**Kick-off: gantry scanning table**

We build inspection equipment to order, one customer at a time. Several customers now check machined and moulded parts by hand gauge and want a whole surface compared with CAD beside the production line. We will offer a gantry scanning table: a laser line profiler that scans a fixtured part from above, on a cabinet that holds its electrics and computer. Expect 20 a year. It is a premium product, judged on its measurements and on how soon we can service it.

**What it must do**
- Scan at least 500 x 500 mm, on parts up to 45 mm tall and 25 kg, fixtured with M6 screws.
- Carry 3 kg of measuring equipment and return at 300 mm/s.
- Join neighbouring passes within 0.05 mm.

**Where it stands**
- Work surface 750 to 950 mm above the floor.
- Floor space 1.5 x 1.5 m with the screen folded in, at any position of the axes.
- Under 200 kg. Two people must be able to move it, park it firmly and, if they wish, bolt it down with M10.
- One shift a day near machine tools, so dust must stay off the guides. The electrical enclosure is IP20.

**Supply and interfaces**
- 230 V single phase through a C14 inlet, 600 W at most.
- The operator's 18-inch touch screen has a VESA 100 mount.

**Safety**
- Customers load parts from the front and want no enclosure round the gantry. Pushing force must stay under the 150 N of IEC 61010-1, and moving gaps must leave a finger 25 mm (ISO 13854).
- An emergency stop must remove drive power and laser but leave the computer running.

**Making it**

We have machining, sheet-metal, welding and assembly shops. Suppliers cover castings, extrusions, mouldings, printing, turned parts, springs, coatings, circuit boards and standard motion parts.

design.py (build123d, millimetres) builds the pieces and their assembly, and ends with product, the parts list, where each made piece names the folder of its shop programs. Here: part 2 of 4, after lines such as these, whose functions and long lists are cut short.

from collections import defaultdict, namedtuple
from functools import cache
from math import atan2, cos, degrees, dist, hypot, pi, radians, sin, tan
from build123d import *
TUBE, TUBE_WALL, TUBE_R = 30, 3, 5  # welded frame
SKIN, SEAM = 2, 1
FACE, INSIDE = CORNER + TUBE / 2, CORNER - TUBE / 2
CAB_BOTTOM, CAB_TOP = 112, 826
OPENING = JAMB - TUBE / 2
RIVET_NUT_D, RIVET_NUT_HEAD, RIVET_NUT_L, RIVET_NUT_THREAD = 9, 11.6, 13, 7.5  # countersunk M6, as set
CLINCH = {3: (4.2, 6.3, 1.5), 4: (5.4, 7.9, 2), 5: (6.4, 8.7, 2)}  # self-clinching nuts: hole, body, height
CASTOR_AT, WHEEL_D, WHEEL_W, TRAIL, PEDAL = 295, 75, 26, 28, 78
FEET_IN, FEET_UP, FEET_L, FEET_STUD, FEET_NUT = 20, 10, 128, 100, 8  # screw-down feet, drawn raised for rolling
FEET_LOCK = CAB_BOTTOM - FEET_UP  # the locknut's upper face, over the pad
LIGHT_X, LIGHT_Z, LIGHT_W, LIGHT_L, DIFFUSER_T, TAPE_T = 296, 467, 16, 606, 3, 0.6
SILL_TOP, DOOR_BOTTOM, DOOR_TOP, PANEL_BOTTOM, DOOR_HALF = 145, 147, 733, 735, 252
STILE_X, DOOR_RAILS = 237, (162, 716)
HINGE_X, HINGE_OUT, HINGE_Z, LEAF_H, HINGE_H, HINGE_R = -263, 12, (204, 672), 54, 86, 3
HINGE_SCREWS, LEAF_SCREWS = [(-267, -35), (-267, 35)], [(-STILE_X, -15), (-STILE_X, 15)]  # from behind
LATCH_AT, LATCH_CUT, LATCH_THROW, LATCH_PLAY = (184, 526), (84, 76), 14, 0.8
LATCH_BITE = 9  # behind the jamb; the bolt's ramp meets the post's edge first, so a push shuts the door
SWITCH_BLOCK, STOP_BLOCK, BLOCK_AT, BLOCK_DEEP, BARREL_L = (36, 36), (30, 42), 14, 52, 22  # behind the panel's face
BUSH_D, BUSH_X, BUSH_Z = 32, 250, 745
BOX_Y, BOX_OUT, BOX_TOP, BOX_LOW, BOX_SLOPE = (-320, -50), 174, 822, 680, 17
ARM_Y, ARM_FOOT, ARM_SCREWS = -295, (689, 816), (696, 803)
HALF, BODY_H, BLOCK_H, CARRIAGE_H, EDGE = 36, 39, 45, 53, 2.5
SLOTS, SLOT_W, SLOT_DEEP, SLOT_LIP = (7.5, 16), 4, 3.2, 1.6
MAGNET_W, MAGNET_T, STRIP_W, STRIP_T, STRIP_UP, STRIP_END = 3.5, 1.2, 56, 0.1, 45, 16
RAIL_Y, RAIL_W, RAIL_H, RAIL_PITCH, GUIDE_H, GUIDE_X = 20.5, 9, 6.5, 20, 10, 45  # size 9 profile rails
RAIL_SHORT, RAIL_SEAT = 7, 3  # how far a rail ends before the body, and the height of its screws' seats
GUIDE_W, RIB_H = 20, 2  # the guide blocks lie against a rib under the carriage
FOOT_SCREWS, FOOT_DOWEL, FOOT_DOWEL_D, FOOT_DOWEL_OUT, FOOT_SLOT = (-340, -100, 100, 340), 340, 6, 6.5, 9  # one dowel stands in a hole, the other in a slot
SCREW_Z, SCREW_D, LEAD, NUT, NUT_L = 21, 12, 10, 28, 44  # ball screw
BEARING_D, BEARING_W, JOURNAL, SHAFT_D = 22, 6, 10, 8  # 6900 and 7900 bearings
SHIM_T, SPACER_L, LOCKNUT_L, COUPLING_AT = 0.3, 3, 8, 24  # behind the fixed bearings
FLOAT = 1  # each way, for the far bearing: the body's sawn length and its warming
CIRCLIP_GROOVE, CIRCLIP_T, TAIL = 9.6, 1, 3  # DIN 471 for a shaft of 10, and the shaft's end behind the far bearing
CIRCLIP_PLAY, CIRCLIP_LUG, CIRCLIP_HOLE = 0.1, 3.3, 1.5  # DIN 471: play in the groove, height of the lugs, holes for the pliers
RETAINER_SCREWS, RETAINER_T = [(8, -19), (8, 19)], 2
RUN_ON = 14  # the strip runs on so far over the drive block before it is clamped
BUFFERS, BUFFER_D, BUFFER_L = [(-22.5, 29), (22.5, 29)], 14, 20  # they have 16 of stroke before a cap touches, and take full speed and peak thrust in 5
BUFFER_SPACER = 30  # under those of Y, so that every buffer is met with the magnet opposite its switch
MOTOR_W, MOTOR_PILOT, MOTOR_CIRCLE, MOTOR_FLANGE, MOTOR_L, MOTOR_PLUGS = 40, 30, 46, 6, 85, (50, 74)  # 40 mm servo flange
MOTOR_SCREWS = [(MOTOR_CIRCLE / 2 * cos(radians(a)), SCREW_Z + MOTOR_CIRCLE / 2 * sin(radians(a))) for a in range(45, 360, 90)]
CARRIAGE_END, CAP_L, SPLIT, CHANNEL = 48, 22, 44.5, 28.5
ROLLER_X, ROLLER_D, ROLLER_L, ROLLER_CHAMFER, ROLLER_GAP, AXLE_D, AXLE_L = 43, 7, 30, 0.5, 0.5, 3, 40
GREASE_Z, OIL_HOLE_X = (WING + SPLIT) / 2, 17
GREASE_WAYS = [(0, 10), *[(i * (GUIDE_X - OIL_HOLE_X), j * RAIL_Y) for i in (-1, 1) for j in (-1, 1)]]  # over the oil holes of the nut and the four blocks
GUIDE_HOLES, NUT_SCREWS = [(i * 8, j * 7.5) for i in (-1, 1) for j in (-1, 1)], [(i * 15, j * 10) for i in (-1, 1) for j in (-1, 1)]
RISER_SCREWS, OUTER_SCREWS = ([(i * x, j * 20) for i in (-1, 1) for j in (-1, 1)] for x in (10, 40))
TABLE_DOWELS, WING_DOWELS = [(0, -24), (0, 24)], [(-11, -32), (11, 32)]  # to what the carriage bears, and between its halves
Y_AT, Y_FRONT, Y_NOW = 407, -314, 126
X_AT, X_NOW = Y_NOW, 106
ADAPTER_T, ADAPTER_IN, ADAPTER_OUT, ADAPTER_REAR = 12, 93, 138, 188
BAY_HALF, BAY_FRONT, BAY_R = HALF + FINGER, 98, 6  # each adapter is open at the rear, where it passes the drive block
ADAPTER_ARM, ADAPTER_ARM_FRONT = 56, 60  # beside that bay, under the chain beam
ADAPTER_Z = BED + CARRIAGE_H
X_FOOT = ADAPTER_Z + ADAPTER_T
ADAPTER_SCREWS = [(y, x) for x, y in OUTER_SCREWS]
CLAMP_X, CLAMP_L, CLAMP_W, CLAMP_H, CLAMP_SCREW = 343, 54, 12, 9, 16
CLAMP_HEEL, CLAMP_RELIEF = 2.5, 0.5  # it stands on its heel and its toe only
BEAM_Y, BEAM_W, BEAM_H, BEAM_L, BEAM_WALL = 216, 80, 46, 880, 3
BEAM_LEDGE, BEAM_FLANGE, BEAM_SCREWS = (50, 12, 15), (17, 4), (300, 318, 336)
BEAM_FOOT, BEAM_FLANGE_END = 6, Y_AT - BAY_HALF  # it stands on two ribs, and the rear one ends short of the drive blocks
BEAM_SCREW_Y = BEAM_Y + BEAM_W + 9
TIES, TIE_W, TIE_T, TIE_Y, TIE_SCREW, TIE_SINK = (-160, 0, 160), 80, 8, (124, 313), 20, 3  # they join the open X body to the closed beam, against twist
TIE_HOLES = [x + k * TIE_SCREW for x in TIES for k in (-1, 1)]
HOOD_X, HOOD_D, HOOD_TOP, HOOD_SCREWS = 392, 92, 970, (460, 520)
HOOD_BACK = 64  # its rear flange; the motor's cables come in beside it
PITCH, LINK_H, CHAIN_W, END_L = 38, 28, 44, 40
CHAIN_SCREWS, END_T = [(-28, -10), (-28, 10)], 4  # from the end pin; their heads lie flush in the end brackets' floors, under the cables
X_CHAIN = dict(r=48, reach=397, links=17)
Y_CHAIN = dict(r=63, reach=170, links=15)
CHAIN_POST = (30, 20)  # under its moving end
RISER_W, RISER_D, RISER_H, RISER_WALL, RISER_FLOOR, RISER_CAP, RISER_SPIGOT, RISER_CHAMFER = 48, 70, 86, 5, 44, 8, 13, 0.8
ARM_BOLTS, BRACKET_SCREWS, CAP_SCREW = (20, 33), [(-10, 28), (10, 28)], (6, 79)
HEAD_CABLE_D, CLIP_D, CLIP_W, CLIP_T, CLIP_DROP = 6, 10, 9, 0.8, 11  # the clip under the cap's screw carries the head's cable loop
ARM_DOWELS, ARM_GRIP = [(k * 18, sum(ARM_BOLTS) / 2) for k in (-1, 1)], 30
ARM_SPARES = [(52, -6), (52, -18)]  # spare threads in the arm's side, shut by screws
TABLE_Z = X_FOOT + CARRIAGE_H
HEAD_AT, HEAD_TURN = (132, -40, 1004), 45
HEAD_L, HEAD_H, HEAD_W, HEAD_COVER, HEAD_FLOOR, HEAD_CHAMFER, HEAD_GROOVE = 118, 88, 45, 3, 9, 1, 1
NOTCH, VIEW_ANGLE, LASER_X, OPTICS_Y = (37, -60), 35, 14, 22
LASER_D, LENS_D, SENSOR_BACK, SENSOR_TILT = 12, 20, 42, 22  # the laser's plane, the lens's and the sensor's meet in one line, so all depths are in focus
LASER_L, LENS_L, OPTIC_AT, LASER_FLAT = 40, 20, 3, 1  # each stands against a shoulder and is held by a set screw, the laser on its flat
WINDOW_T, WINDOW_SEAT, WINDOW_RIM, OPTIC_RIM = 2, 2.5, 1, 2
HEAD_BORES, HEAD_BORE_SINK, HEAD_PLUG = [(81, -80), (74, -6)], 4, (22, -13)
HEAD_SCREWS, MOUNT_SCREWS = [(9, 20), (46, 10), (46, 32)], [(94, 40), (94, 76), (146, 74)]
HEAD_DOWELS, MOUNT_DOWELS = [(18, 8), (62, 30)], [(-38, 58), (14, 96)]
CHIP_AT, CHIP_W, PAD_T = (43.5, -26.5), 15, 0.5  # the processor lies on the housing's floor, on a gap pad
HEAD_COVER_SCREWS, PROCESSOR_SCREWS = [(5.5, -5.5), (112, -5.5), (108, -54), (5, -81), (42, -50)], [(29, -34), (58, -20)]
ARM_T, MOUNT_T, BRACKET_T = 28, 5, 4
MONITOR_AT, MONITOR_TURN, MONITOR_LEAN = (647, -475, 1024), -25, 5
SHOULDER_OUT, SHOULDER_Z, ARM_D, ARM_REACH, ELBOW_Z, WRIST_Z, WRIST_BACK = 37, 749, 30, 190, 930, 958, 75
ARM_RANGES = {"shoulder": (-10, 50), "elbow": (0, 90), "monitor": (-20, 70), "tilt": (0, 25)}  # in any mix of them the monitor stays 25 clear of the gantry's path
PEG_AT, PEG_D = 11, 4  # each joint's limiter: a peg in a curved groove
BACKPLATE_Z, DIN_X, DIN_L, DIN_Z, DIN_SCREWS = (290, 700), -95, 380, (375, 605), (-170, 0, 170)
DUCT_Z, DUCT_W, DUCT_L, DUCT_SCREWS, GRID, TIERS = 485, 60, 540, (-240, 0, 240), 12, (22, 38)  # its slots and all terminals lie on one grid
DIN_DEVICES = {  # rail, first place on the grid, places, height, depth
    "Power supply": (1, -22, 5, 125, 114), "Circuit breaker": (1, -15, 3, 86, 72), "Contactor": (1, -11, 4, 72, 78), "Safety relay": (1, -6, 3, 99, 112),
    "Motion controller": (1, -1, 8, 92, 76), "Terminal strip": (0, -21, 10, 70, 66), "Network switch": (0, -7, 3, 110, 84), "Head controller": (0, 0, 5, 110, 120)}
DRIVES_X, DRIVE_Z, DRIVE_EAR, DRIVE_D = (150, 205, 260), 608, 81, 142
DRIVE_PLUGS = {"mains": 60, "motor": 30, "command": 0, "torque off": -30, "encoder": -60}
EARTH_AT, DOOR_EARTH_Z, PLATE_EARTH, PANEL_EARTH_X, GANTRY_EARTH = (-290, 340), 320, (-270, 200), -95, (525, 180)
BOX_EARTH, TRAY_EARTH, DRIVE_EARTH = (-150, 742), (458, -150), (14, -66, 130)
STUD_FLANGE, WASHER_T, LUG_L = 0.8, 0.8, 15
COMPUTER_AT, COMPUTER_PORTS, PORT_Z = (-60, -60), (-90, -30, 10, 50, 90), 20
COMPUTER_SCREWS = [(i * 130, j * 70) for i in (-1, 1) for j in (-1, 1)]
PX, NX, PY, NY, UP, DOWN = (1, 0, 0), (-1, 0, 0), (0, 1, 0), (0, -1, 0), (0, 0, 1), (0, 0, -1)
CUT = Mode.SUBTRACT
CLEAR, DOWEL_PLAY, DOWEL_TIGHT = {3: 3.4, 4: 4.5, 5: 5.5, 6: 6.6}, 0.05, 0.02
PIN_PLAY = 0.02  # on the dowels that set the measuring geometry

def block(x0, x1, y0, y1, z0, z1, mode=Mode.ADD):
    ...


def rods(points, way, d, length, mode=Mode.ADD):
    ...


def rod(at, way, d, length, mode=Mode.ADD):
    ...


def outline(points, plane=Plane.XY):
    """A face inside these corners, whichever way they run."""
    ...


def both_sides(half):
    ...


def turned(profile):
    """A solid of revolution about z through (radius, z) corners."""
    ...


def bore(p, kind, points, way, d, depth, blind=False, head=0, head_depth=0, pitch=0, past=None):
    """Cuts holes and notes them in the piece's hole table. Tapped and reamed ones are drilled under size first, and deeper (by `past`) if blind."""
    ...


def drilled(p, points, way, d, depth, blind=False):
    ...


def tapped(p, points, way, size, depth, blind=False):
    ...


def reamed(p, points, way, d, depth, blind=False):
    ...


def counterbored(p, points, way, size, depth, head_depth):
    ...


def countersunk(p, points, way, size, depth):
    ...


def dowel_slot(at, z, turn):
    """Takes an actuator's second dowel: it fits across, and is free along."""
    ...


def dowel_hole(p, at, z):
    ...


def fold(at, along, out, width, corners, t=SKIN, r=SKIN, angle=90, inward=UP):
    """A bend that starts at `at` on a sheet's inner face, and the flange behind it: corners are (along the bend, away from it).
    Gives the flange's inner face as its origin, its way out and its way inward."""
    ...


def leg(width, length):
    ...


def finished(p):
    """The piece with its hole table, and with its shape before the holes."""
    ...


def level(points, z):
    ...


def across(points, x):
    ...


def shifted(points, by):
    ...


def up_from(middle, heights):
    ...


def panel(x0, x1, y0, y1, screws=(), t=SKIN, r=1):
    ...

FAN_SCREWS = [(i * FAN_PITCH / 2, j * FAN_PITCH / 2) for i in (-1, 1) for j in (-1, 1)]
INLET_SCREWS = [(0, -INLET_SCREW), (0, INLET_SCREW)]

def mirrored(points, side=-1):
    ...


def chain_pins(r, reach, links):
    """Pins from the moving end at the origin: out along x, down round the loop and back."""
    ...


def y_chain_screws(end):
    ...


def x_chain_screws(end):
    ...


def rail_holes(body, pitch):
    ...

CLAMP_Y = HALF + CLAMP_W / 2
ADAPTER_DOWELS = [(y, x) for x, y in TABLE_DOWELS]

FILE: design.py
def adapter(p, side, out):
    arm = -BAY_HALF - ADAPTER_ARM
    outside = [(out, ADAPTER_REAR), (BAY_HALF, ADAPTER_REAR), (BAY_HALF, BAY_FRONT)] if out > BAY_HALF else [(out, BAY_FRONT)]
    with BuildSketch() as plan:
        add(outline(mirrored([(-ADAPTER_IN, -CARRIAGE_END), (out, -CARRIAGE_END), *outside, (-BAY_HALF, BAY_FRONT), (-BAY_HALF, ADAPTER_REAR), (arm, ADAPTER_REAR),
                              (arm, ADAPTER_ARM_FRONT), (-ADAPTER_IN, ADAPTER_ARM_FRONT)], side)))
        fillet(plan.vertices().filter_by_position(Axis.Y, ADAPTER_ARM_FRONT, BAY_FRONT), BAY_R)
    extrude(plan.sketch, ADAPTER_T)
    pin = (side * (FOOT_DOWEL - Y_AT), X_AT - Y_NOW)  # the dowels set X square; the slot lets the bridge take the Y actuators' own distance
    if side > 0:
        dowel_slot(pin, ADAPTER_T, 0)
    else:
        dowel_hole(p, pin, ADAPTER_T)
    counterbored(p, level(ADAPTER_SCREWS, ADAPTER_T), DOWN, 4, ADAPTER_T, 6)
    reamed(p, level(ADAPTER_DOWELS, ADAPTER_T), DOWN, 4 + PIN_PLAY, ADAPTER_T)
    tapped(p, [(side * (CLAMP_X - Y_AT) + i * CLAMP_SCREW, X_AT - Y_NOW + j * CLAMP_Y, ADAPTER_T) for i in (-1, 1) for j in (-1, 1)], DOWN, 4, ADAPTER_T)
    tapped(p, [(side * (x - Y_AT), BEAM_SCREW_Y - Y_NOW, ADAPTER_T) for x in BEAM_SCREWS], DOWN, 5, ADAPTER_T)


@cache
def make_left_adapter():
    with BuildPart() as p:
        adapter(p, -1, HALF)
    return finished(p)


@cache
def make_right_adapter():
    with BuildPart() as p:
        adapter(p, 1, ADAPTER_OUT)
        tapped(p, level(shifted([*y_chain_screws(0), GANTRY_EARTH], (-Y_AT, -Y_NOW)), ADAPTER_T), DOWN, 4, ADAPTER_T)
        tapped(p, [(x - Y_AT, -CARRIAGE_END, ADAPTER_T / 2) for x in HOOD_SCREWS], PY, 4, 8, blind=True)
    return finished(p)


@cache
def make_toe_clamp():
    """Its toe points to +y, into the body's lower slot."""
    half, under = CLAMP_W / 2, SLOTS[0] - SLOT_W / 2
    heel, front, toe = CLAMP_HEEL - half, half - 0.3, half + 2.6
    section = [(-half, 0), (heel, 0), (heel, CLAMP_RELIEF), (front, CLAMP_RELIEF), (front, under), (toe, under), (toe, CLAMP_H), (-half, CLAMP_H)]
    with BuildPart() as p:
        extrude(outline(section, Plane.YZ), CLAMP_L / 2, both=True)
        drilled(p, [(k * CLAMP_SCREW, 0, CLAMP_H) for k in (-1, 1)], DOWN, CLEAR[4], CLAMP_H)
    return finished(p)


@cache
def make_bridge_tie():
    with BuildPart() as p:
        panel(-TIE_W / 2, TIE_W / 2, *TIE_Y, t=TIE_T, r=3)
        counterbored(p, [(k * TIE_SCREW, X_AT + RAIL_Y, 0) for k in (-1, 1)], UP, 5, TIE_T, TIE_SINK)
        tapped(p, [(k * TIE_SCREW, BEAM_SCREW_Y, 0) for k in (-1, 1)], UP, 5, TIE_T)
    return finished(p)


def beam_section(stock=0):
    """Outline and hollow of the chain beam, from its lower front edge; `stock` stands on its underside until that is milled."""
    (ledge, under, top), (flange, thick), w, foot, edge = BEAM_LEDGE, BEAM_FLANGE, BEAM_WALL, BEAM_FOOT, 2
    outer = [(0, -stock), (foot, -stock), (foot, foot), (BEAM_W - foot, foot), (BEAM_W - foot, -stock), (BEAM_W + flange, -stock), (BEAM_W + flange, thick), (BEAM_W, thick),
             (BEAM_W, BEAM_H - edge), (BEAM_W - edge, BEAM_H), (edge, BEAM_H), (0, BEAM_H - edge), (0, top), (-ledge, top), (-ledge, under), (0, under)]
    return outer, [(w, foot + w), (BEAM_W - w, foot + w), (BEAM_W - w, BEAM_H - w), (w, BEAM_H - w)]


BEAM_HOLES = [k * x for k in (-1, 1) for x in BEAM_SCREWS]


@cache
def make_chain_beam():
    outer, hollow = beam_section()
    with BuildPart() as p:
        extrude(outline(outer, Plane.YZ), BEAM_L / 2, both=True)
        extrude(outline(hollow, Plane.YZ), BEAM_L / 2, both=True, mode=CUT)
        for k in (-1, 1):
            block(k * BEAM_FLANGE_END, k * BEAM_L / 2, BEAM_W / 2, BEAM_W + BEAM_FLANGE[0], 0, BEAM_FOOT, CUT)
        drilled(p, [(x, BEAM_SCREW_Y - BEAM_Y, 0) for x in BEAM_HOLES + TIE_HOLES], UP, CLEAR[5], BEAM_FLANGE[1])
        drilled(p, level(shifted(x_chain_screws(-1), (0, -BEAM_Y)), BEAM_LEDGE[2]), DOWN, CLEAR[4], BEAM_LEDGE[2] - BEAM_LEDGE[1])
    return finished(p)


HOOD_L, HOOD_FRONT = Y_AT + ADAPTER_OUT - HOOD_X, Y_NOW - CARRIAGE_END - SKIN


@cache
def make_motor_hood():
    """The origin is the left front corner of its top."""
    bend, relief = 2 * SKIN, 1
    long, wide = HOOD_L - 2 * (bend + relief), HOOD_D - 2 * (bend + relief)
    with BuildPart() as p:
        block(bend + relief, HOOD_L - bend - relief, bend, HOOD_D - bend, -SKIN, 0)
        block(bend, HOOD_L - bend, bend + relief, HOOD_D - bend - relief, -SKIN, 0)
        drop = HOOD_TOP - ADAPTER_Z - bend
        skirt = [(0, 0), (long, 0), (long + 4, 4), (long + 4, drop), (-4, drop), (-4, 4)]
        fold((bend + relief, bend, -SKIN), PX, NY, long, skirt, inward=DOWN)
        fold((bend + relief, HOOD_D - bend, -SKIN), PX, PY, HOOD_BACK, leg(HOOD_BACK, HOOD_TOP - X_FOOT - BODY_H), inward=DOWN)
        fold((bend, bend + relief, -SKIN), PY, NX, wide, leg(wide, HOOD_TOP - X_FOOT - BLOCK_H - bend - 2), inward=DOWN)
        fold((HOOD_L - bend, bend + relief, -SKIN), PY, PX, wide, leg(wide, HOOD_TOP - X_FOOT - bend - 0.5), inward=DOWN)
        rods([(x - HOOD_X, 0, ADAPTER_Z + ADAPTER_T / 2 - HOOD_TOP) for x in HOOD_SCREWS], PY, CLEAR[4], SKIN, CUT)
    return finished(p)


def riser_hollow(plane, play=0):
    with BuildSketch(plane) as hollow:
        RectangleRounded(RISER_W - 2 * RISER_WALL - 2 * play, RISER_D - 2 * RISER_WALL - 2 * play, 8.5 - play)
    return hollow.sketch


@cache
def make_riser():
    with BuildPart() as p:
        with BuildSketch():
            RectangleRounded(RISER_W, RISER_D, 1.5)
        extrude(amount=RISER_H)
        extrude(riser_hollow(Plane.XY.offset(RISER_FLOOR)), RISER_H, mode=CUT)
        drilled(p, level(RISER_SCREWS, 0), UP, CLEAR[4], RISER_FLOOR)
        reamed(p, level(TABLE_DOWELS, 0), UP, 4 + PIN_PLAY, 7, blind=True)
        reamed(p, from_side(ARM_DOWELS, -RISER_D / 2), PY, 4 + PIN_PLAY, 7, blind=True)
        counterbored(p, [(0, RISER_D / 2, z) for z in ARM_BOLTS], NY, 5, RISER_D, RISER_D - ARM_GRIP)
        tapped(p, from_side(BRACKET_SCREWS, RISER_D / 2), NY, 4, 7.5, blind=True)
        drilled(p, across([CAP_SCREW], RISER_W / 2), NX, CLEAR[4], RISER_WALL)
    return finished(p)


@cache
def make_riser_cap():
    play = 0.1
    with BuildPart() as p:
        with BuildSketch():
            RectangleRounded(RISER_W, RISER_D, 1.5)
        extrude(amount=RISER_CAP)
        chamfer(p.faces().sort_by(Axis.Z)[-1].edges(), RISER_CHAMFER)
        extrude(riser_hollow(Plane.XY, play), -RISER_SPIGOT)
        tapped(p, [(RISER_W / 2 - RISER_WALL - play, CAP_SCREW[0], CAP_SCREW[1] - RISER_H)], NX, 4, 8.5, blind=True)
    return finished(p)


RISER_AT = (X_NOW, X_AT, TABLE_Z)
X_CHAIN_Z = X_FOOT + BEAM_LEDGE[2] + LINK_H / 2 + 2 * X_CHAIN["r"]
Y_CHAIN_Z = CAB_TOP + LINK_H / 2 + 2 * Y_CHAIN["r"]
POST_H = Y_CHAIN_Z - LINK_H / 2 - X_FOOT


@cache
def make_chain_post():
    """A length of flat bar, along x."""
    with BuildPart() as p:
        block(0, POST_H, -CHAIN_POST[0] / 2, CHAIN_POST[0] / 2, -CHAIN_POST[1] / 2, CHAIN_POST[1] / 2)
        drilled(p, [(0, y, 0) for _, y in CHAIN_SCREWS], PX, CLEAR[4], POST_H)
    return finished(p)


@cache
def make_chain_bracket():
    """In the riser's coordinates."""
    t, half, shelf, back = BRACKET_T, 20, X_CHAIN_Z - LINK_H / 2 - TABLE_Z, RISER_D / 2
    with BuildPart() as p:
        block(-half, half, back, back + t, BRACKET_SCREWS[0][1] - 14, shelf - 2 * t)
        fold((-half, back + t, shelf - 2 * t), PX, UP, 2 * half, leg(2 * half, CHAIN_W + 1), t=t, r=t, inward=PY)
        rods([(x, back, z) for x, z in BRACKET_SCREWS], PY, CLEAR[4], t, CUT)
        tapped(p, level(shifted(x_chain_screws(0), (-RISER_AT[0], -RISER_AT[1])), shelf), DOWN, 4, t)
    return finished(p)


def on_head(along, back):
    """A place on the head's top, seen from its front left corner, in the machine's directions."""
    c, s = cos(radians(HEAD_TURN)), sin(radians(HEAD_TURN))
    return along * c - back * s, along * s + back * c


MOUNT_LEFT, MOUNT_REAR = RISER_AT[0] - RISER_W / 2 - HEAD_AT[0], RISER_AT[1] - RISER_D / 2 - HEAD_AT[1]
MOUNT_HOLES = shifted(MOUNT_SCREWS, (-HEAD_AT[0], -HEAD_AT[1]))
MOUNT_TIP = (MOUNT_LEFT, -MOUNT_LEFT / tan(radians(HEAD_TURN)))


@cache
def make_head_arm():
    nose, tail = on_head(0, HEAD_W + 0.5), on_head(84, HEAD_W + 0.5)
    with BuildPart() as p:
        extrude(outline([nose, tail, (tail[0], MOUNT_REAR), (MOUNT_LEFT, MOUNT_REAR), MOUNT_TIP]), -ARM_T)
        tapped(p, level(MOUNT_HOLES, 0), DOWN, 4, 8.5, blind=True)
        reamed(p, level(MOUNT_DOWELS, 0), DOWN, 3 - DOWEL_TIGHT, 5.5, blind=True)
        foot = (RISER_AT[0] - HEAD_AT[0], TABLE_Z - HEAD_AT[2])
        tapped(p, from_side(shifted([(0, z) for z in ARM_BOLTS], foot), MOUNT_REAR), NY, 5, 12.5, blind=True)
        reamed(p, from_side(shifted(ARM_DOWELS, foot), MOUNT_REAR), NY, 4 - DOWEL_TIGHT, 6.5, blind=True)
        tapped(p, [(*on_head(0, back), z) for back, z in ARM_SPARES], (*on_head(1, 0), 0), 3, 9, blind=True)
    return finished(p)


@cache
def make_flat_mount():
    front = on_head(60, 0)
    with BuildPart() as p:
        extrude(outline([(0, 0), front, (front[0], MOUNT_REAR - 0.5), (MOUNT_LEFT, MOUNT_REAR - 0.5), MOUNT_TIP]), MOUNT_T)
        fillet(p.edges().filter_by(Axis.Z), 3)
        countersunk(p, level(MOUNT_HOLES + [on_head(*at) for at in HEAD_SCREWS], MOUNT_T), DOWN, 4, MOUNT_T)
        reamed(p, level(MOUNT_DOWELS + [on_head(*at) for at in HEAD_DOWELS], MOUNT_T), DOWN, 3 + PIN_PLAY, MOUNT_T)
    return finished(p)


# The head: x along it from the laser's end, y from its front face, z = 0 at its top
VIEW = Vector(sin(radians(VIEW_ANGLE)), 0, cos(radians(VIEW_ANGLE)))
WINDOW_END = (NOTCH[0] + (HEAD_H + NOTCH[1]) / tan(radians(VIEW_ANGLE)), -HEAD_H)
WINDOW_AT = Vector((NOTCH[0] + WINDOW_END[0]) / 2, OPTICS_Y, (NOTCH[1] - HEAD_H) / 2)
SENSOR_AT = Pos(WINDOW_AT + VIEW * SENSOR_BACK) * Rot(0, VIEW_ANGLE - SENSOR_TILT, 0)
HEAD_BACK = HEAD_W - HEAD_COVER
LASER_AT = Vector(LASER_X, OPTICS_Y, -HEAD_H)
OPTICS = {"laser": (LASER_AT, Vector(UP), LASER_D, LASER_L), "lens": (WINDOW_AT, VIEW, LENS_D, LENS_L)}
OPTIC_SCREWS = {name: at + way * (OPTIC_AT + length / 2) for name, (at, way, _, length) in OPTICS.items()}


def optic_steps(name):
    """Diameter and depth of the window's seat, the optic's seat and the way on into the room."""
    _, _, d, length = OPTICS[name]
    return [(d + 2 * WINDOW_RIM, WINDOW_SEAT), (d, OPTIC_AT + length), (d - 2 * OPTIC_RIM, OPTIC_AT + length + 5)]


def head_side(y):
    with BuildSketch(Plane.XZ.offset(-y)) as side:
        add(outline([(0, 0), (0, -HEAD_H), (27, -HEAD_H), NOTCH, WINDOW_END, (90, -HEAD_H), (HEAD_L, -50), (HEAD_L, 0)]))
        fillet([v for v in side.vertices() if dist((v.X, v.Y), NOTCH) > 1], 3)
        fillet(side.vertices().sort_by_distance((*NOTCH, 0))[0], 5.5)
    return side.sketch


def from_side(points, y):
    return [(x, y, z) for x, z in points]


@cache
def make_head_housing():
    roof, seat, wall = -12, -42, 7
    with BuildPart() as p:
        extrude(head_side(0), HEAD_BACK, dir=PY)
        chamfer(p.faces().sort_by(Axis.Y)[0].edges(), HEAD_CHAMFER)
        with BuildSketch(Plane.XZ.offset(-HEAD_FLOOR)) as room:
            add(outline([(wall, roof), (wall, seat), (56, seat), (56 + 22 / tan(radians(VIEW_ANGLE)), seat - 22), (HEAD_L - wall, seat), (HEAD_L - wall, roof)]))
            fillet(room.vertices(), 5.5)
        extrude(amount=-HEAD_W, mode=CUT)
        with BuildSketch(Plane.XZ):  # the two grooves by the name plate, and the relief at the lower bore
            with Locations((30, -15), (30, -32)):
                SlotOverall(50, 5)
            with Locations((HEAD_BORES[0][0] + 7, HEAD_BORES[0][1] + 15)):
                SlotCenterToCenter(hypot(14, 30), 10, rotation=degrees(atan2(30, 14)))
        extrude(amount=-HEAD_GROOVE, mode=CUT)
        counterbored(p, from_side(HEAD_BORES, 0), PY, 4, HEAD_BACK, HEAD_BORE_SINK)
        reamed(p, level(HEAD_DOWELS, 0), DOWN, 3 - DOWEL_TIGHT, 5.5, blind=True)
        tapped(p, level(HEAD_SCREWS, 0), DOWN, 4, 8.2, blind=True)
        tapped(p, from_side(HEAD_COVER_SCREWS, HEAD_BACK), NY, 3, 6, blind=True)
        tapped(p, from_side(PROCESSOR_SCREWS, HEAD_FLOOR), NY, 3, 4.8, blind=True)
        for name, (at, way, d, _) in OPTICS.items():
            tapped(p, [(OPTIC_SCREWS[name].X, HEAD_BACK, OPTIC_SCREWS[name].Z)], NY, 3, HEAD_BACK - OPTICS_Y - d / 2 + 0.5)
            for step in optic_steps(name):
                rod(at, way, *step, CUT)
        bore(p, "tap", across([HEAD_PLUG], HEAD_L), NX, 12, wall + 8, blind=True, pitch=1)
    return finished(p)


@cache
def make_head_cover():
    with BuildPart() as p:
        extrude(head_side(HEAD_BACK), HEAD_COVER, dir=PY)
        countersunk(p, from_side(HEAD_COVER_SCREWS, HEAD_W), NY, 3, HEAD_COVER)
        drilled(p, from_side(HEAD_BORES, HEAD_W), NY, CLEAR[4], HEAD_COVER)
    return finished(p)


# Standard parts
def hex_socket(top, across_flats, deep):
    with BuildSketch(Plane.XY.offset(top)) as socket:
        RegularPolygon(across_flats / 2, 6, major_radius=False)
    extrude(socket.sketch, -deep, mode=CUT)


def shank(d, length):
    return [(0, -length), (0.38 * d, -length), (d / 2, 0.12 * d - length)]


@cache
def make_cap_screw(d, length):
    r, key = {3: (2.75, 2.5), 4: (3.5, 3), 5: (4.25, 4), 6: (5, 5)}[d]
    with BuildPart() as p:
        add(turned([*shank(d, length), (d / 2, 0), (r, 0), (r, 0.9 * d), (0.9 * r, d), (0, d)]))
        hex_socket(d, key, 0.55 * d)
    return p.part


@cache
def make_button_screw(d, length):
    r, key = {3: (2.85, 2), 4: (3.8, 2.5), 5: (4.75, 3), 6: (5.25, 4)}[d]
    high = 0.55 * d
    with BuildPart() as p:
        with BuildSketch(Plane.XZ):
            with BuildLine():
                Polyline((0.48 * r, high), (0, high), *shank(d, length), (d / 2, 0), (r, 0), (r, 0.15 * high))
                ThreePointArc((r, 0.15 * high), (0.79 * r, 0.63 * high), (0.48 * r, high))
            make_face()
        revolve(axis=Axis.Z)
        hex_socket(high, key, 0.6 * high)
    return p.part


@cache
def make_countersunk_screw(d, length):
    with BuildPart() as p:
        add(turned([*shank(d, length), (d / 2, -0.62 * d), (1.12 * d, 0), (0, 0)]))
        hex_socket(0, {3: 2, 4: 2.5}[d], 0.4 * d)
    return p.part


@cache
def make_set_screw(d, length):
    with BuildPart() as p:
        add(turned([*shank(d, length), (d / 2, 0), (0, 0)]))
        hex_socket(0, d / 2, 0.6 * d)
    return p.part


@cache
def make_grease_nipple():
    with BuildPart() as p:
        with BuildSketch():
            RegularPolygon(2, 6, major_radius=False)
        extrude(amount=2.5)
        add(turned([(0, -4), (1.5, -4), (1.5, 2.5), (1.3, 3.5), (1.8, 4.5), (1.2, 6), (0, 6)]))
        rod((0, 0, -4), UP, 1, 10, CUT)
    return p.part


@cache
def make_circlip():
    inside, gap = CIRCLIP_GROOVE / 2, 1.2
    tip = inside + CIRCLIP_LUG
    with BuildPart() as p:
        with BuildSketch():
            Rectangle(tip, gap + 2 * CIRCLIP_LUG, align=(Align.MIN, Align.CENTER))
            Circle(tip, mode=Mode.INTERSECT)
            Circle(6.6)
            Circle(inside, mode=CUT)
            Rectangle(2 * tip, gap, align=(Align.MIN, Align.CENTER), mode=CUT)
            with Locations(*[(inside + CIRCLIP_LUG / 2, k * (gap + CIRCLIP_LUG) / 2) for k in (-1, 1)]):
                Circle(CIRCLIP_HOLE / 2, mode=CUT)
        extrude(amount=CIRCLIP_T)
    return p.part


@cache
def make_dowel(d, length):
    with BuildPart() as p:
        rod((0, 0, 0), UP, d, length)
        chamfer(p.edges().filter_by(GeomType.CIRCLE), 0.1 * d)
    return p.part


@cache
def make_ring(outside, inside, length):
    with BuildPart() as p:
        rod((0, 0, 0), UP, outside, length)
        if inside:
            rod((0, 0, 0), UP, inside, length, CUT)
    return p.part


@cache
def make_nut(d, across_flats, high):
    with BuildPart() as p:
        with BuildSketch():
            RegularPolygon(across_flats / 2, 6, major_radius=False)
            Circle(d / 2, mode=CUT)
        extrude(amount=high)
    return p.part


@cache
def make_clinch_nut(d):
    hole, body, high = CLINCH[d]
    with BuildPart() as p:
        add(turned([(d / 2, -0.9), (hole / 2, -0.9), (hole / 2, 0), (body / 2, 0), (body / 2, high), (d / 2, high)]))
    return p.part


@cache
def make_rivet_nut():
    """As set in a tube's wall, flush with z = 0."""
    r, head, thread = RIVET_NUT_D / 2, RIVET_NUT_HEAD / 2, RIVET_NUT_THREAD - RIVET_NUT_L
    with BuildPart() as p:
        add(turned([(3, -RIVET_NUT_L), (r, -RIVET_NUT_L), (r, -TUBE_WALL - 2), (head, -TUBE_WALL - 2), (head, -TUBE_WALL), (r, -TUBE_WALL), (r, r - head), (head, 0),
                    (3.5, 0), (3.5, thread), (3, thread)]))
    return p.part


@cache
def make_bush(*holes):
    """It snaps into a sheet, with its rim on z = 0. Each hole is x, y and diameter."""
    r, nose = BUSH_D / 2, -SKIN - 4
    with BuildPart() as p:
        add(turned([(0, nose), (r - 0.3, nose), (r + 0.4, -SKIN), (r, -SKIN), (r, 0), (r + 1.5, 0), (r + 1, 1.2), (0, 1.2)]))
        for x, y, d in holes:
            rod((x, y, nose), UP, d, 10, CUT)
    return p.part


@cache
def make_earth_stud():
    with BuildPart() as p:
        add(turned([(0, 0), (2.75, 0), (2.75, STUD_FLANGE), (2, STUD_FLANGE), (2, 9.5), (1.5, 10), (0, 10)]))
    return p.part


@cache
def make_earth_lug():
    with BuildPart() as p:
        rod((0, 0, 0), UP, 8, WASHER_T)
        block(0, LUG_L - 6, -2, 2, 0, WASHER_T)
        rod((LUG_L - 8, 0, 2.2), PX, 4.2, 8)
        rod((0, 0, 0), UP, 4.3, WASHER_T, CUT)
    return p.part


@cache
def make_foam_tape():
    with BuildPart() as p:
        panel(-10, 10, -LIGHT_L / 2 - 12, LIGHT_L / 2 + 12, t=TAPE_T, r=2)
        block(-LIGHT_W / 2, LIGHT_W / 2, -LIGHT_L / 2, LIGHT_L / 2, 0, TAPE_T, CUT)
    return p.part


@cache
def make_bar(length, width, high):
    with BuildPart() as p:
        Box(length, width, high, align=(Align.CENTER, Align.CENTER, Align.MIN))
    return p.part


def rail_section(play):
    half, groove = RAIL_W / 2 + play, 0.8
    return outline(both_sides([(half, 0), (half, 3.5 - play), (half - groove, 4.3), (half, 5.1 + play), (half, RAIL_H + play)]), Plane.YZ)


@cache
def make_rail(body):
    with BuildPart() as p:
        extrude(rail_section(0), body / 2 - RAIL_SHORT, both=True)
        counterbored(p, [(x, 0, RAIL_H) for x in rail_holes(body, RAIL_PITCH)], DOWN, 3, RAIL_H, RAIL_H - RAIL_SEAT)
    return p.part


@cache
def make_guide_block():
    with BuildPart() as p:
        block(-15, 15, -GUIDE_W / 2, GUIDE_W / 2, 2, GUIDE_H)
        block(-20, 20, -9.7, 9.7, 2, GUIDE_H - 0.4)
        oil_holes = [(k * OIL_HOLE_X, 0, GUIDE_H) for k in (-1, 1)]  # each with its sealing rim; the carriage shuts the outer one
        rods(oil_holes, DOWN, 3.6, 1)
        rods(oil_holes, DOWN, 1.5, 4, CUT)
        extrude(rail_section(0.03), 20, both=True, mode=CUT)
        tapped(p, level(GUIDE_HOLES, GUIDE_H), DOWN, 3, 3, blind=True)
    return finished(p)


@cache
def make_ball_screw(body):
    end, r, tight, groove = body / 2, SCREW_D / 2, (JOURNAL + 0.01) / 2, CIRCLIP_GROOVE / 2
    seat, nut, tip = -end - FLOAT, end + COUPLING_AT - 0.5, end + COUPLING_AT + 8
    clip, tail, groove_w = seat - BEARING_W, seat - BEARING_W - TAIL, CIRCLIP_T + CIRCLIP_PLAY
    with BuildPart() as p:
        add(Plane.YZ * turned([(0, tail), (tight - 0.5, tail), (tight, tail + 0.5), (tight, clip - groove_w), (groove, clip - groove_w), (groove, clip), (tight, clip),
                               (tight, seat), (r, seat), (r, end), (JOURNAL / 2, end), (JOURNAL / 2, nut), (SHAFT_D / 2, nut), (SHAFT_D / 2, tip - 0.5), (SHAFT_D / 2 - 0.5, tip), (0, tip)]))
    return p.part

@cache
def make_ball_nut():
    with BuildPart() as p:
        Box(NUT_L, NUT, NUT)
        chamfer(p.edges().filter_by(Axis.X).group_by(Axis.Z)[0], 5)
        rod((-NUT_L / 2, 0, 0), PX, SCREW_D + 0.06, NUT_L, CUT)
        tapped(p, level(NUT_SCREWS, NUT / 2), DOWN, 4, 7.2, blind=True)
        oil_hole = Vector(*GREASE_WAYS[0], NUT / 2)
        rod(oil_hole, DOWN, 2, 4, CUT)
        rod(oil_hole - Vector(0, 0, 3), -oil_hole + Vector(0, 0, 3), 2, 10, CUT)
    return finished(p)


@cache
def make_coupling():
    with BuildPart() as p:
        add(turned([(4, 0), (12.5, 0), (12.5, 9), (11, 9), (11, 15), (12.5, 15), (12.5, 24), (4, 24)]))
        for z in (0, 15):
            block(-13, 0, -0.5, 0.5, z, z + 9, CUT)
    return p.part


@cache
def make_servo_motor():
    """x runs outward from its flange, z from the actuator's foot."""
    half, centre = MOTOR_W / 2, (0, 0, SCREW_Z)
    with BuildPart() as p:
        block(0, MOTOR_L, -half, half, SCREW_Z - half, SCREW_Z + half)
        rods(across(MOTOR_SCREWS, 0), PX, CLEAR[4], MOTOR_FLANGE, CUT)
        for y, z in MOTOR_SCREWS:
            block(MOTOR_FLANGE, MOTOR_L, y - 4, y + 4, z - 4, z + 4, CUT)
        rod(centre, NX, MOTOR_PILOT - 0.02, 2.5)
        for x in MOTOR_PLUGS:
            block(x - 7, x + 7, -9, 9, SCREW_Z + half, SCREW_Z + half + 11)
        rod((-2.5, 0, SCREW_Z), PX, SHAFT_D + 0.06, 75, CUT)
        rod((9, 0, SCREW_Z), PX, 22.8, 44, CUT)
    return p.part


@cache
def make_servo_rotor():
    with BuildPart() as p:
        rod((-25, 0, SCREW_Z), PX, SHAFT_D, 97)
        rod((9.1, 0, SCREW_Z), PX, 22, 43.8)
    return p.part


@cache
def make_buffer():
    r = BUFFER_D / 2
    with BuildPart() as p:
        add(turned([(0, -6), (2, -6), (2, 0), (r, 0), (r, BUFFER_L - 2.5), (r - 2.5, BUFFER_L), (0, BUFFER_L)]))
    return p.part


@cache
def make_buffer_spacer():
    with BuildPart() as p:
        with BuildSketch():
            RegularPolygon(5, 6, major_radius=False)
        extrude(amount=BUFFER_SPACER)
        rod((0, 0, 0), DOWN, 4, 6)
        tapped(p, [(0, 0, BUFFER_SPACER)], DOWN, 4, 8, blind=True)
    return finished(p)


@cache
def make_sealing_strip(body, carriage):
    """As it lies: flat on the magnets, and lifted over the carriage's rollers."""
    end, crest, foot = body / 2 + STRIP_END, ROLLER_X + 1, CARRIAGE_END + CAP_L - 4
    under = [(-end, BODY_H), (carriage - foot, BODY_H), (carriage - crest, STRIP_UP), (carriage + crest, STRIP_UP), (carriage + foot, BODY_H), (end + RUN_ON, BODY_H)]
    with BuildPart() as p:
        extrude(outline(under + shifted(under[::-1], (0, STRIP_T)), Plane.XZ), STRIP_W / 2, both=True)
        rods([(k * (body / 2 + on + x), y, BODY_H) for k, on in ((-1, 0), (1, RUN_ON)) for x, y in RETAINER_SCREWS], UP, CLEAR[3], 1, CUT)
    return p.part


@cache
def make_slot_cover(length):
    half, wall = SLOT_W / 2, 0.5
    section = [(0, -half), (0, half), (-SLOT_LIP, half), (-SLOT_LIP, half + 0.4), (-SLOT_DEEP, half - 0.1), (-SLOT_DEEP, half - wall), (-wall, half - wall),
               (-wall, wall - half), (-SLOT_DEEP, wall - half), (-SLOT_DEEP, -half)]
    with BuildPart() as p:
        extrude(outline(section, Plane.YZ), length / 2, both=True)
    return p.part


@cache
def make_chain(r, reach, links):
    pins, half, side = chain_pins(r, reach, links), LINK_H / 2, CHAIN_W / 2
    spots = [Location(a, degrees(atan2(b[1] - a[1], b[0] - a[0]))) for a, b in zip(pins, pins[1:])]
    with BuildSketch() as cheek:
        with Locations((PITCH / 2, 0)):
            SlotCenterToCenter(PITCH, LINK_H - 1)
        Circle(half + 0.8, mode=CUT)
        with Locations((PITCH, 0)):
            Circle(2.5, mode=CUT)
        with Locations((PITCH, -8), (PITCH, 8)):
            Circle(1.5, mode=CUT)
    with BuildPart() as p:
        with BuildSketch(Plane.XZ.offset(side - 4)) as band:
            with Locations(*spots), Locations((PITCH / 2, 0)):
                SlotCenterToCenter(PITCH, LINK_H - 0.5)
        extrude(amount=2)
        with BuildSketch(Plane.XZ.offset(side - 2)):
            with Locations(*spots):
                add(cheek.sketch)
        extrude(amount=2)
        mirror(about=Plane.XZ)
        with BuildSketch(Plane.XZ):
            with Locations(*spots), Locations((PITCH / 2, half - 1.25), (PITCH / 2, 1.25 - half)):
                Rectangle(14, 2.5)
        extrude(amount=side - 3, both=True)
        for x, z in (pins[0], pins[-1]):  # end brackets
            block(x - END_L, x - half - 1, -side, side, z - half, z - half + END_T)
            for k in (-1, 1):
                block(x - END_L, x - 6, k * (side - 4.5), k * (side - 1), z - half, z + 6)
            countersunk(p, level(shifted(CHAIN_SCREWS, (x, 0)), z - half + END_T), DOWN, 4, END_T)
            with Locations((x - END_L, 0, z - half)), GridLocations(1, 7.5, 1, 5):  # comb that the cables are tied to
                Box(12, 3, 2 * END_T, mode=CUT)
    return p.part


@cache
def make_beam_plug():
    high, wall = BEAM_H - BEAM_FOOT, BEAM_WALL - 0.04
    with BuildPart() as p:
        with BuildSketch(Plane.YZ):
            RectangleRounded(BEAM_W, high, 3)
        extrude(amount=3)
        block(-12, 0, wall - BEAM_W / 2, BEAM_W / 2 - wall, wall - high / 2, high / 2 - wall)
        block(-12, 0, 5 - BEAM_W / 2, BEAM_W / 2 - 5, 5 - high / 2, high / 2 - 5, CUT)
    return p.part


@cache
def make_optic(d, length, flat=0):
    with BuildPart() as p:
        rod((0, 0, 0), UP, d - 0.05, length)
        rod((0, 0, 0), UP, d - 4, 2, CUT)
        if flat:
            block(-d, d, d / 2 - flat, d, 0, length, CUT)
    return p.part


@cache
def make_image_sensor():
    """The sensor looks along -z; its carrier's foot is toward -y."""
    foot = HEAD_FLOOR - OPTICS_Y
    with BuildPart() as p:
        block(-11, 11, foot, 13, 1.5, 3.1)
        block(-7, 7, -7, 7, 0, 1.5)
        block(-11, 11, foot, foot + 3, 3.1, 11)
        block(-8, 8, 7, 11, 3.1, 5)
    return p.part


@cache
def make_processing_board():
    with BuildPart() as p:
        block(24, 63, 2.4, 4, -39, -15)
        rods(from_side(PROCESSOR_SCREWS, 0), PY, 6, 2.4)
        block(CHIP_AT[0] - CHIP_W / 2, CHIP_AT[0] + CHIP_W / 2, PAD_T, 2.4, CHIP_AT[1] - CHIP_W / 2, CHIP_AT[1] + CHIP_W / 2)
        block(25, 33, 4, 5.2, -27, -17)
        block(55, 62, 4, 9, -38, -26)
        rods(from_side(PROCESSOR_SCREWS, 0), PY, 3.2, 4, CUT)
    return p.part


@cache
def make_head_plug():
    with BuildPart() as p:
        add(turned([(3, -7), (6, -7), (6, 0), (9, 0), (9, 4), (7.5, 4), (7.5, 6), (8.5, 6), (8.5, 18), (7.5, 18), (7.5, 28), (4.5, 42), (0, 42), (0, -2), (3, -2)]))
    return p.part


@cache
def make_cable_clip():
    """The origin is under its screw; the cable runs along y."""
    eye = (CLIP_DROP, -CLIP_W / 2, CLIP_D / 2)
    with BuildPart() as p:
        rod((0, 0, 0), UP, CLIP_W, CLIP_T)
        block(0, CLIP_DROP, -CLIP_W / 2, CLIP_W / 2, 0, CLIP_T)
        rod(eye, PY, CLIP_D, CLIP_W)
        rod(eye, PY, HEAD_CABLE_D, CLIP_W, CUT)
        rod((0, 0, 0), UP, 4.3, CLIP_T, CUT)
    return p.part


# Bought parts of the cabinet
@cache
def make_castor_stem():
    with BuildPart() as p:
        add(turned([(0, -20), (6, -20), (6, -8), (21, -8), (23, -5), (23, 0), (6, 0), (6, 14), (0, 14)]))
    return p.part


@cache
def make_castor_fork():
    """The origin is on the floor under the swivel; the wheel trails toward +x."""
    top, axle, inner = CAB_BOTTOM - 8.1, WHEEL_D / 2, WHEEL_W / 2 + 1
    with BuildPart() as p:
        with BuildSketch(Plane.XZ):
            with BuildLine():
                Polyline((TRAIL + 25, axle + 10), (24, top), (-23, top), (-23, top - 16), (TRAIL - 25, axle - 10))
                ThreePointArc((TRAIL - 25, axle - 10), (TRAIL + 10, axle - 25), (TRAIL + 25, axle + 10))
            make_face()
        extrude(amount=inner + 9, both=True)
        fillet(p.faces().filter_by(Axis.Y).edges(), 4)
        with BuildSketch(Plane.XZ) as cheek:  # the raised panel on each side
            add(outline([(TRAIL - 14, axle - 14), (TRAIL + 20, axle - 14), (TRAIL + 6, axle + 30), (-6, top - 14)]))
            fillet(cheek.vertices(), 5)
        extrude(amount=inner + 10.5, both=True)
        block(-40, 80, -inner, inner, 0, top - 18, CUT)
        extrude(outline([(20, top - 4), (20, top - 16), (55, top - 23), (PEDAL - 1, top - 29), (PEDAL, top - 25), (58, top - 18)], Plane.XZ), inner - 2, both=True)  # brake pedal
        for k in (-1, 1):  # thread guards
            rod((TRAIL, k * inner, axle), (0, k, 0), WHEEL_D - 10, 2)
        rod((TRAIL, -inner - 12, axle), PY, 10, 2 * inner + 24)
        rod((0, 0, top - 12), UP, 12.1, 13, CUT)
    return p.part


@cache
def make_castor_wheel():
    with BuildPart() as p:
        rod((0, -WHEEL_W / 2, 0), PY, WHEEL_D, WHEEL_W)
        fillet(p.edges().filter_by(GeomType.CIRCLE), 6)
        rod((0, -WHEEL_W / 2 - 0.9, 0), PY, 22, WHEEL_W + 1.8)
        rod((0, -WHEEL_W, 0), PY, 10.1, 2 * WHEEL_W, CUT)
    return p.part


@cache
def make_levelling_foot():
    """The origin is under its pad. Its locknut is drawn with it, as set for rolling."""
    neck = 14
    with BuildPart() as p:
        add(turned([(0, 0), (25, 0), (25, 4), (11, neck), (8, neck), (8, FEET_L - 1.5), (6.5, FEET_L), (0, FEET_L)]))
        with BuildSketch(Plane.XY.offset(neck)):
            RegularPolygon(11, 6, major_radius=False)
        extrude(amount=FEET_L - FEET_STUD - neck)
        with BuildSketch(Plane.XY.offset(FEET_LOCK)):
            RegularPolygon(12, 6, major_radius=False)
        extrude(amount=-FEET_NUT)
    return p.part


@cache
def make_hinge_frame():
    """Hinges, latch and controls: z = 0 is the skin's outer face."""
    axis, ends = HINGE_OUT - SKIN, LEAF_H / 2 + 0.1
    with BuildPart() as p:
        panel(HINGE_X - 12, HINGE_X + 7, -HINGE_H / 2, HINGE_H / 2, t=3, r=HINGE_R)
        for k in (-1, 1):
            block(HINGE_X - 8, HINGE_X + 6, k * ends, k * (HINGE_H / 2 - 1), 3, axis)
            knuckle = HINGE_H / 2 - 1 - ends
            add(Plane((HINGE_X - 1, k * ends, axis), z_dir=(0, k, 0)) * turned([(0, 0), (7, 0), (7, knuckle - 2), (5, knuckle), (3, knuckle), (3, knuckle + 1), (0, knuckle + 1)]))
        rod((HINGE_X, -ends, axis), PY, 6, 2 * ends)
        tapped(p, level(HINGE_SCREWS, 0), UP, 4, 6.5, blind=True)
    return finished(p)


@cache
def make_hinge_leaf():
    axis, half = HINGE_OUT - SKIN, LEAF_H / 2
    with BuildPart() as p:
        extrude(outline([(HINGE_X, axis + 5), (HINGE_X, axis - 2), (1 - DOOR_HALF, 3), (1 - DOOR_HALF, 0), (6 - STILE_X, 0), (6 - STILE_X, 7), (4 - STILE_X, 9), (-DOOR_HALF, 9)], Plane.XZ), half, both=True)
        with BuildSketch():
            with Locations((6 - STILE_X - half, 0)):
                RectangleRounded(LEAF_H, LEAF_H, HINGE_R)
        extrude(amount=2 * axis, mode=Mode.INTERSECT)
        rod((HINGE_X, -half, axis), PY, 12, LEAF_H)
        rod((HINGE_X, -half, axis), PY, 6.1, LEAF_H, CUT)
        rods([(-STILE_X - 4, k * (half - 6), 9) for k in (-1, 1)], DOWN, 4, 0.5, CUT)
        tapped(p, level(LEAF_SCREWS, 0), UP, 4, 5.6, blind=True)
    return finished(p)


LATCH_SCREWS, LATCH_DEEP, BOLT_FACE = [(-20, -24), (-20, 24)], 24, -SKIN - TUBE - LATCH_PLAY


@cache
def make_latch_pan():
    with BuildPart() as p:
        with BuildSketch():
            RectangleRounded(108, 91, 5)
        extrude(amount=3)
        chamfer(p.faces().sort_by(Axis.Z)[-1].edges(), 1.5)
        with BuildSketch():
            RectangleRounded(LATCH_CUT[0] - 0.6, LATCH_CUT[1] - 0.6, 3)
        extrude(amount=-LATCH_DEEP)
        with BuildSketch(Plane.XY.offset(3)):
            RectangleRounded(LATCH_CUT[0] - 3, 69, 3)
        extrude(amount=-17, mode=CUT)
        with BuildSketch(Plane.XY.offset(3)):  # the paddle
            with Locations((9, 0)):
                RectangleRounded(60, 65, 3)
        extrude(amount=-4)
        block(28, 38, -30, 30, -14, -1)
        tapped(p, level(LATCH_SCREWS, -LATCH_DEEP), UP, 4, 6.5, blind=True)
    return finished(p)


@cache
def make_latch_case():
    back, bolt = -LATCH_DEEP - 0.5, BOLT_FACE + 0.1
    with BuildPart() as p:
        block(-32, 38, -43, 43, back - 2.5, back)
        for k in (-1, 1):
            block(-32, 38, k * 40, k * 43, back, -SKIN)
        block(-8, 38, -15, 15, bolt - 13, back - 2.5)
        block(-4, 38, -10.1, 10.1, bolt - 10.2, bolt, CUT)
        rods(level(LATCH_SCREWS, back), DOWN, CLEAR[4], 2.5, CUT)
    return p.part


@cache
def make_latch_bolt():
    tip, face = OPENING + LATCH_BITE - LATCH_AT[0], BOLT_FACE
    with BuildPart() as p:
        extrude(outline([(LATCH_THROW - 4, face), (tip, face), (tip, face - 1), (tip - 13, face - 10), (LATCH_THROW - 4, face - 10)], Plane.XZ), 10, both=True)
    return p.part


@cache
def make_control_body(bezel, high):
    with BuildPart() as p:
        add(turned([(0, -BARREL_L), (10, -BARREL_L), (10, -BLOCK_AT), (11, -BLOCK_AT), (11, 0), (bezel / 2, 0), (bezel / 2, high - 1.5), (bezel / 2 - 1.5, high), (7.05, high), (7.05, -10), (0, -10)]))
    return p.part


@cache
def make_contact_block(w, h):
    """It is clamped on the barrel of its button or switch."""
    with BuildPart() as p:
        block(-w / 2, w / 2, -h / 2, h / 2, -BLOCK_DEEP, -BLOCK_AT)
        rod((0, 0, -BARREL_L), UP, 20, BARREL_L, CUT)
        with Locations((0, 0, -BLOCK_DEEP)), GridLocations(w / 2, h - 12, 2, 2):
            Cylinder(3, 6, mode=CUT)
    return p.part


@cache
def make_mushroom():
    with BuildPart() as p:
        rod((0, 0, 18), UP, 38, 13)
        fillet(p.edges().filter_by(GeomType.CIRCLE).sort_by(Axis.Z)[-1], 4)
        rod((0, 0, 30.4), UP, 26, 1, CUT)
        rod((0, 0, -6), UP, 14, 24)
    return p.part


@cache
def make_switch_knob():
    with BuildPart() as p:
        rod((0, 0, -10), UP, 14, 16.1)
        rod((0, 0, 6.1), UP, 23, 3)
        with BuildSketch(Plane.XY.offset(9.1)):
            SlotOverall(26, 6, rotation=30)
        extrude(amount=10)
    return p.part


@cache
def make_panel_socket(w, h):
    with BuildPart() as p:
        add(turned([(0, -28), (10, -28), (10, -14), (12, -14), (12, 0), (14, 0), (14, 1.5), (12.5, 3), (0, 3)]))
        block(-w / 2, w / 2, -h / 2, h / 2, -7, 3, CUT)
        block(1 - w / 2, w / 2 - 1, 0, 1.8, -7, 2)
    return p.part


@cache
def make_light_bar():
    with BuildPart() as p:
        block(-10, 10, -LIGHT_L / 2 - 12, LIGHT_L / 2 + 12, -12, 0)
        block(-6.5, 6.5, -LIGHT_L / 2 - 2, LIGHT_L / 2 + 2, -9, 0, CUT)
    return p.part


# The electrics. z = 0 is the sheet that each is screwed to
@cache
def make_fan():
    with BuildPart() as p:
        block(-60, 60, -60, 60, -25, 0)
        rod((0, 0, 0), DOWN, 114, 25, CUT)
        rod((0, 0, -2), DOWN, 42, 23)
        block(-58, 58, -3, 3, -25, -22)
        block(-3, 3, -58, 58, -25, -22)
        with Locations((0, 0, -11)), PolarLocations(37, 7):
            Box(36, 24, 1.5, rotation=(35, 0, 0))
        tapped(p, level(FAN_SCREWS, 0), DOWN, 4, 25)
    return finished(p)


@cache
def make_fan_filter():
    with BuildPart() as p:
        block(-62, 62, -62, 62, 0, 6)
        with Locations((0, 0, 3)), GridLocations(1, 9, 1, 11):
            Box(94, 6, 6, mode=CUT)
        rods(level(FAN_SCREWS, 0), UP, CLEAR[4], 6, CUT)
    return p.part


@cache
def make_mains_inlet():
    with BuildPart() as p:
        block(-11.5, 11.5, -25, 25, 0, 3)
        with BuildSketch():
            RectangleRounded(20, 28, 3)
        extrude(amount=-45)
        block(-8, 8, -12, 12, -14, 3, CUT)
        for x, y in ((-2, -7), (-2, 7), (2, 0)):
            block(x - 2, x + 2, y - 1, y + 1, -14, -1)
        rods(level(INLET_SCREWS, 0), UP, CLEAR[3], 3, CUT)
    return p.part


@cache
def make_din_rail():
    """EN 60715 top-hat rail, 35 x 7.5."""
    with BuildPart() as p:
        extrude(outline(both_sides([(13.5, 0), (13.5, 6.5), (17.5, 6.5), (17.5, 7.5), (12.5, 7.5), (12.5, 1)]), Plane.YZ), DIN_L / 2, both=True)
        rods([(x, 0, 0) for x in DIN_SCREWS], UP, CLEAR[4], 1, CUT)
    return p.part


@cache
def make_din_device(name):
    """A unit that clips on the rail, with two tiers of terminals at its top and its bottom."""
    _, _, count, h, d = DIN_DEVICES[name]
    row = [(i - (count - 1) / 2) * GRID for i in range(count)]
    clip = [(17.6, 7.5), (17.6, 6.5), (17, 6.5), (17, 6.1), (17.8, 4), (18.8, 4), (18.8, 18), (21, 18), (21, 4)]
    with BuildPart() as p:
        extrude(outline(both_sides([*clip, (h / 2, 4), (h / 2, d - 18), (h / 2 - 14, d - 18), (h / 2 - 14, d)]), Plane.YZ), (count * GRID - 1) / 2, both=True)
        for k in (-1, 1):
            rods([(x, k * (h / 2 - 7), d - 18) for x in row], DOWN, 4.5, 3, CUT)
            rods([(x, k * h / 2, z - SKIN) for x in row for z in TIERS], (0, -k, 0), 7, 3, CUT)
    return p.part


@cache
def make_wiring_duct():
    with BuildPart() as p:
        block(-DUCT_L / 2, DUCT_L / 2, -DUCT_W / 2, DUCT_W / 2, 0, DUCT_W)
        block(-DUCT_L / 2, DUCT_L / 2, -DUCT_W / 2 - 0.6, DUCT_W / 2 + 0.6, DUCT_W - 3, DUCT_W)  # the lid snaps over this bead
        block(-DUCT_L / 2, DUCT_L / 2, 2 - DUCT_W / 2, DUCT_W / 2 - 2, 2, DUCT_W, CUT)
        with Locations((0, 0, 10)), GridLocations(GRID, 1, DUCT_L // GRID, 1):
            Box(8, DUCT_W, DUCT_W - 16, align=(Align.CENTER, Align.CENTER, Align.MIN), mode=CUT)
        rods([(x, 0, 0) for x in DUCT_SCREWS], UP, CLEAR[4], 2, CUT)
    return p.part


@cache
def make_duct_lid():
    hook = [(0.6, 0), (0.6, -3), (0.1, -3), (0.1, -3.5), (0.8, -5.5), (1.8, -5.5), (1.8, 1.5)]
    with BuildPart() as p:
        extrude(outline(both_sides(shifted(hook, (DUCT_W / 2, 0))), Plane.YZ), DUCT_L / 2, both=True)
    return p.part


@cache
def make_servo_drive():
    with BuildPart() as p:
        block(-20, 20, -DRIVE_EAR - 6, DRIVE_EAR + 6, 0, 3)
        block(-20, 20, -75, 75, 3, 130)
        with Locations((17, 0, 55)), GridLocations(1, 12, 1, 11):
            Box(6, 6, 90, mode=CUT)
        for y in DRIVE_PLUGS.values():
            block(-8, 8, y - 13, y + 13, 130, DRIVE_D)
        rods([(0, k * DRIVE_EAR, 0) for k in (-1, 1)], UP, CLEAR[4], 3, CUT)
        tapped(p, [DRIVE_EARTH], DOWN, 4, 10, blind=True)  # earth terminal, in the heat sink's frame
    return finished(p)


@cache
def make_computer():
    with BuildPart() as p:
        block(-140, 140, -90, 90, 0, 3)
        block(-120, 120, -110, 110, 3, 88)
        with Locations((0, 0, 82)), GridLocations(12, 1, 19, 1):
            Box(7, 220, 12, mode=CUT)
        for x in COMPUTER_PORTS:
            block(x - 8, x + 8, 107, 110, PORT_Z - 5, PORT_Z + 5, CUT)
        rods(level(COMPUTER_SCREWS, 0), UP, CLEAR[4], 3, CUT)
    return p.part


# The monitor and its arm
SHOULDER = Vector(FACE + SKIN + BOX_OUT + SHOULDER_OUT, ARM_Y, SHOULDER_Z)
ELBOW = Vector(SHOULDER.X + ARM_REACH, ARM_Y, ELBOW_Z)
SCREEN = Pos(MONITOR_AT) * Rot(0, 0, MONITOR_TURN) * Rot(90 + MONITOR_LEAN, 0, 0)
TILT = (SCREEN * Pos(0, 0, -WRIST_BACK)).position
WRIST = Vector(TILT.X, TILT.Y, WRIST_Z)
FOREARM, FOREARM_TURN = hypot(WRIST.X - ELBOW.X, WRIST.Y - ELBOW.Y), degrees(atan2(WRIST.Y - ELBOW.Y, WRIST.X - ELBOW.X))
VESA = [(i * 50, j * 50) for i in (-1, 1) for j in (-1, 1)]  # VESA 100
PIN_D, PIN_L, EAR_T = 14, 20, 7


def arm_pin(at, length=PIN_L):
    with Locations(at):
        Cylinder(PIN_D / 2, length, align=(Align.CENTER, Align.CENTER, Align.MIN))
        with Locations((PEG_AT, 0)):
            Cylinder(PEG_D / 2, PEG_D, align=(Align.CENTER, Align.CENTER, Align.MIN))


def arm_socket(joint, turned_by, at=Location()):
    """The pin's bore and the peg's groove, in a link that stands turned by so much against the one before."""
    (low, high), r = ARM_RANGES[joint], PEG_D / 2
    start = at * Rot(0, 0, -turned_by - high)
    add(at * Solid.make_cylinder(PIN_D / 2 + 0.02, PIN_L + 0.5), mode=CUT)
    add(start * Solid.revolve(outline([(PEG_AT - r, 0), (PEG_AT + r, 0), (PEG_AT + r, PEG_D + 0.5), (PEG_AT - r, PEG_D + 0.5)], Plane.XZ), high - low, Axis.Z), mode=CUT)
    add([start * Rot(0, 0, turn) * Pos(PEG_AT, 0, 0) * Solid.make_cylinder(r, PEG_D + 0.5) for turn in (0, high - low)], mode=CUT)


@cache
def make_arm_base():
    wall, (low, high) = -SHOULDER_OUT, up_from(SHOULDER_Z, ARM_FOOT)
    with BuildPart() as p:
        with BuildSketch(Plane.YZ.offset(wall)):
            with Locations((0, (low + high) / 2)):
                RectangleRounded(46, high - low, 8)
        extrude(amount=10)
        with BuildSketch(Plane.XZ):
            with BuildLine():
                Polyline((0, -28), (0, 0), (wall + 16, 0), (wall + 10, 4), (wall + 10, -46))
                ThreePointArc((wall + 10, -46), (wall + 16, -33), (wall + 26, -28))
                Line((wall + 26, -28), (0, -28))
            make_face()
        extrude(amount=11, both=True)
        rod((0, 0, -28), UP, ARM_D, 28)
        arm_pin(Location())
        counterbored(p, [(wall + 10, 0, z) for z in up_from(SHOULDER_Z, ARM_SCREWS)], NX, 6, 10, 4)
    return p.part


@cache
def make_lower_arm():
    rise, deep, start, half = ELBOW_Z - SHOULDER_Z, 42, 8, 13
    slope = degrees(atan2(rise - deep - start, ARM_REACH))
    with BuildPart() as root:  # it runs into the arm's back
        rod((0, 0, 0), UP, ARM_D, rise)
        split(bisect_by=Plane(Pos(0, 0, start + deep - 1.5) * Rot(0, -slope, 0)), keep=Keep.BOTTOM)
        fillet(root.faces().sort_by(Axis.Z)[-1].edges(), 3)
    with BuildPart() as p:
        extrude(outline([(0, start), (ARM_REACH, rise - deep), (ARM_REACH, rise - 1), (0, start + deep - 1)], Plane.XZ), half, both=True)
        fillet([e for e in p.edges() if e.length > ARM_REACH], 6)
        with BuildSketch(*[Plane.XZ.offset(k * half) for k in (-1, 1)]):  # the sunk panel in each side
            with Locations((ARM_REACH / 2, (start + rise - 1) / 2)):
                RectangleRounded(ARM_REACH - 10, 16, 4, rotation=slope)
        extrude(amount=1.5, both=True, mode=CUT)
        add(root.part)
        rod((ARM_REACH, 0, rise - deep - 4), UP, ARM_D, deep + 4)
        rod((ARM_D / 2 - 2, -10, start + 12), PY, 24, 20)  # the knuckle under the arm's root
        arm_pin(Pos(ARM_REACH, 0, rise))
        arm_socket("shoulder", 0)
    return p.part


@cache
def make_forearm():
    with BuildPart() as p:
        with BuildSketch():
            with Locations((FOREARM / 2, 0)):
                SlotCenterToCenter(FOREARM, ARM_D)
        extrude(amount=WRIST_Z - ELBOW_Z)
        arm_pin(Pos(FOREARM, 0, WRIST_Z - ELBOW_Z))
        arm_socket("elbow", FOREARM_TURN)
    return p.part


@cache
def make_arm_swivel():
    rise, half = TILT.Z - WRIST_Z, ARM_D / 2
    with BuildPart() as p:
        rod((0, 0, 0), UP, ARM_D, rise - half - 4)
        block(2 - half, half - 2, -7, 7, PIN_L + 5, rise)
        rod((-half, 0, rise), PX, ARM_D, ARM_D)
        arm_pin(Plane((-half, 0, rise), x_dir=PY, z_dir=NX).location, EAR_T)
        rod((half, 0, rise), PX, PIN_D, EAR_T)
        arm_socket("monitor", MONITOR_TURN - FOREARM_TURN)
    return p.part
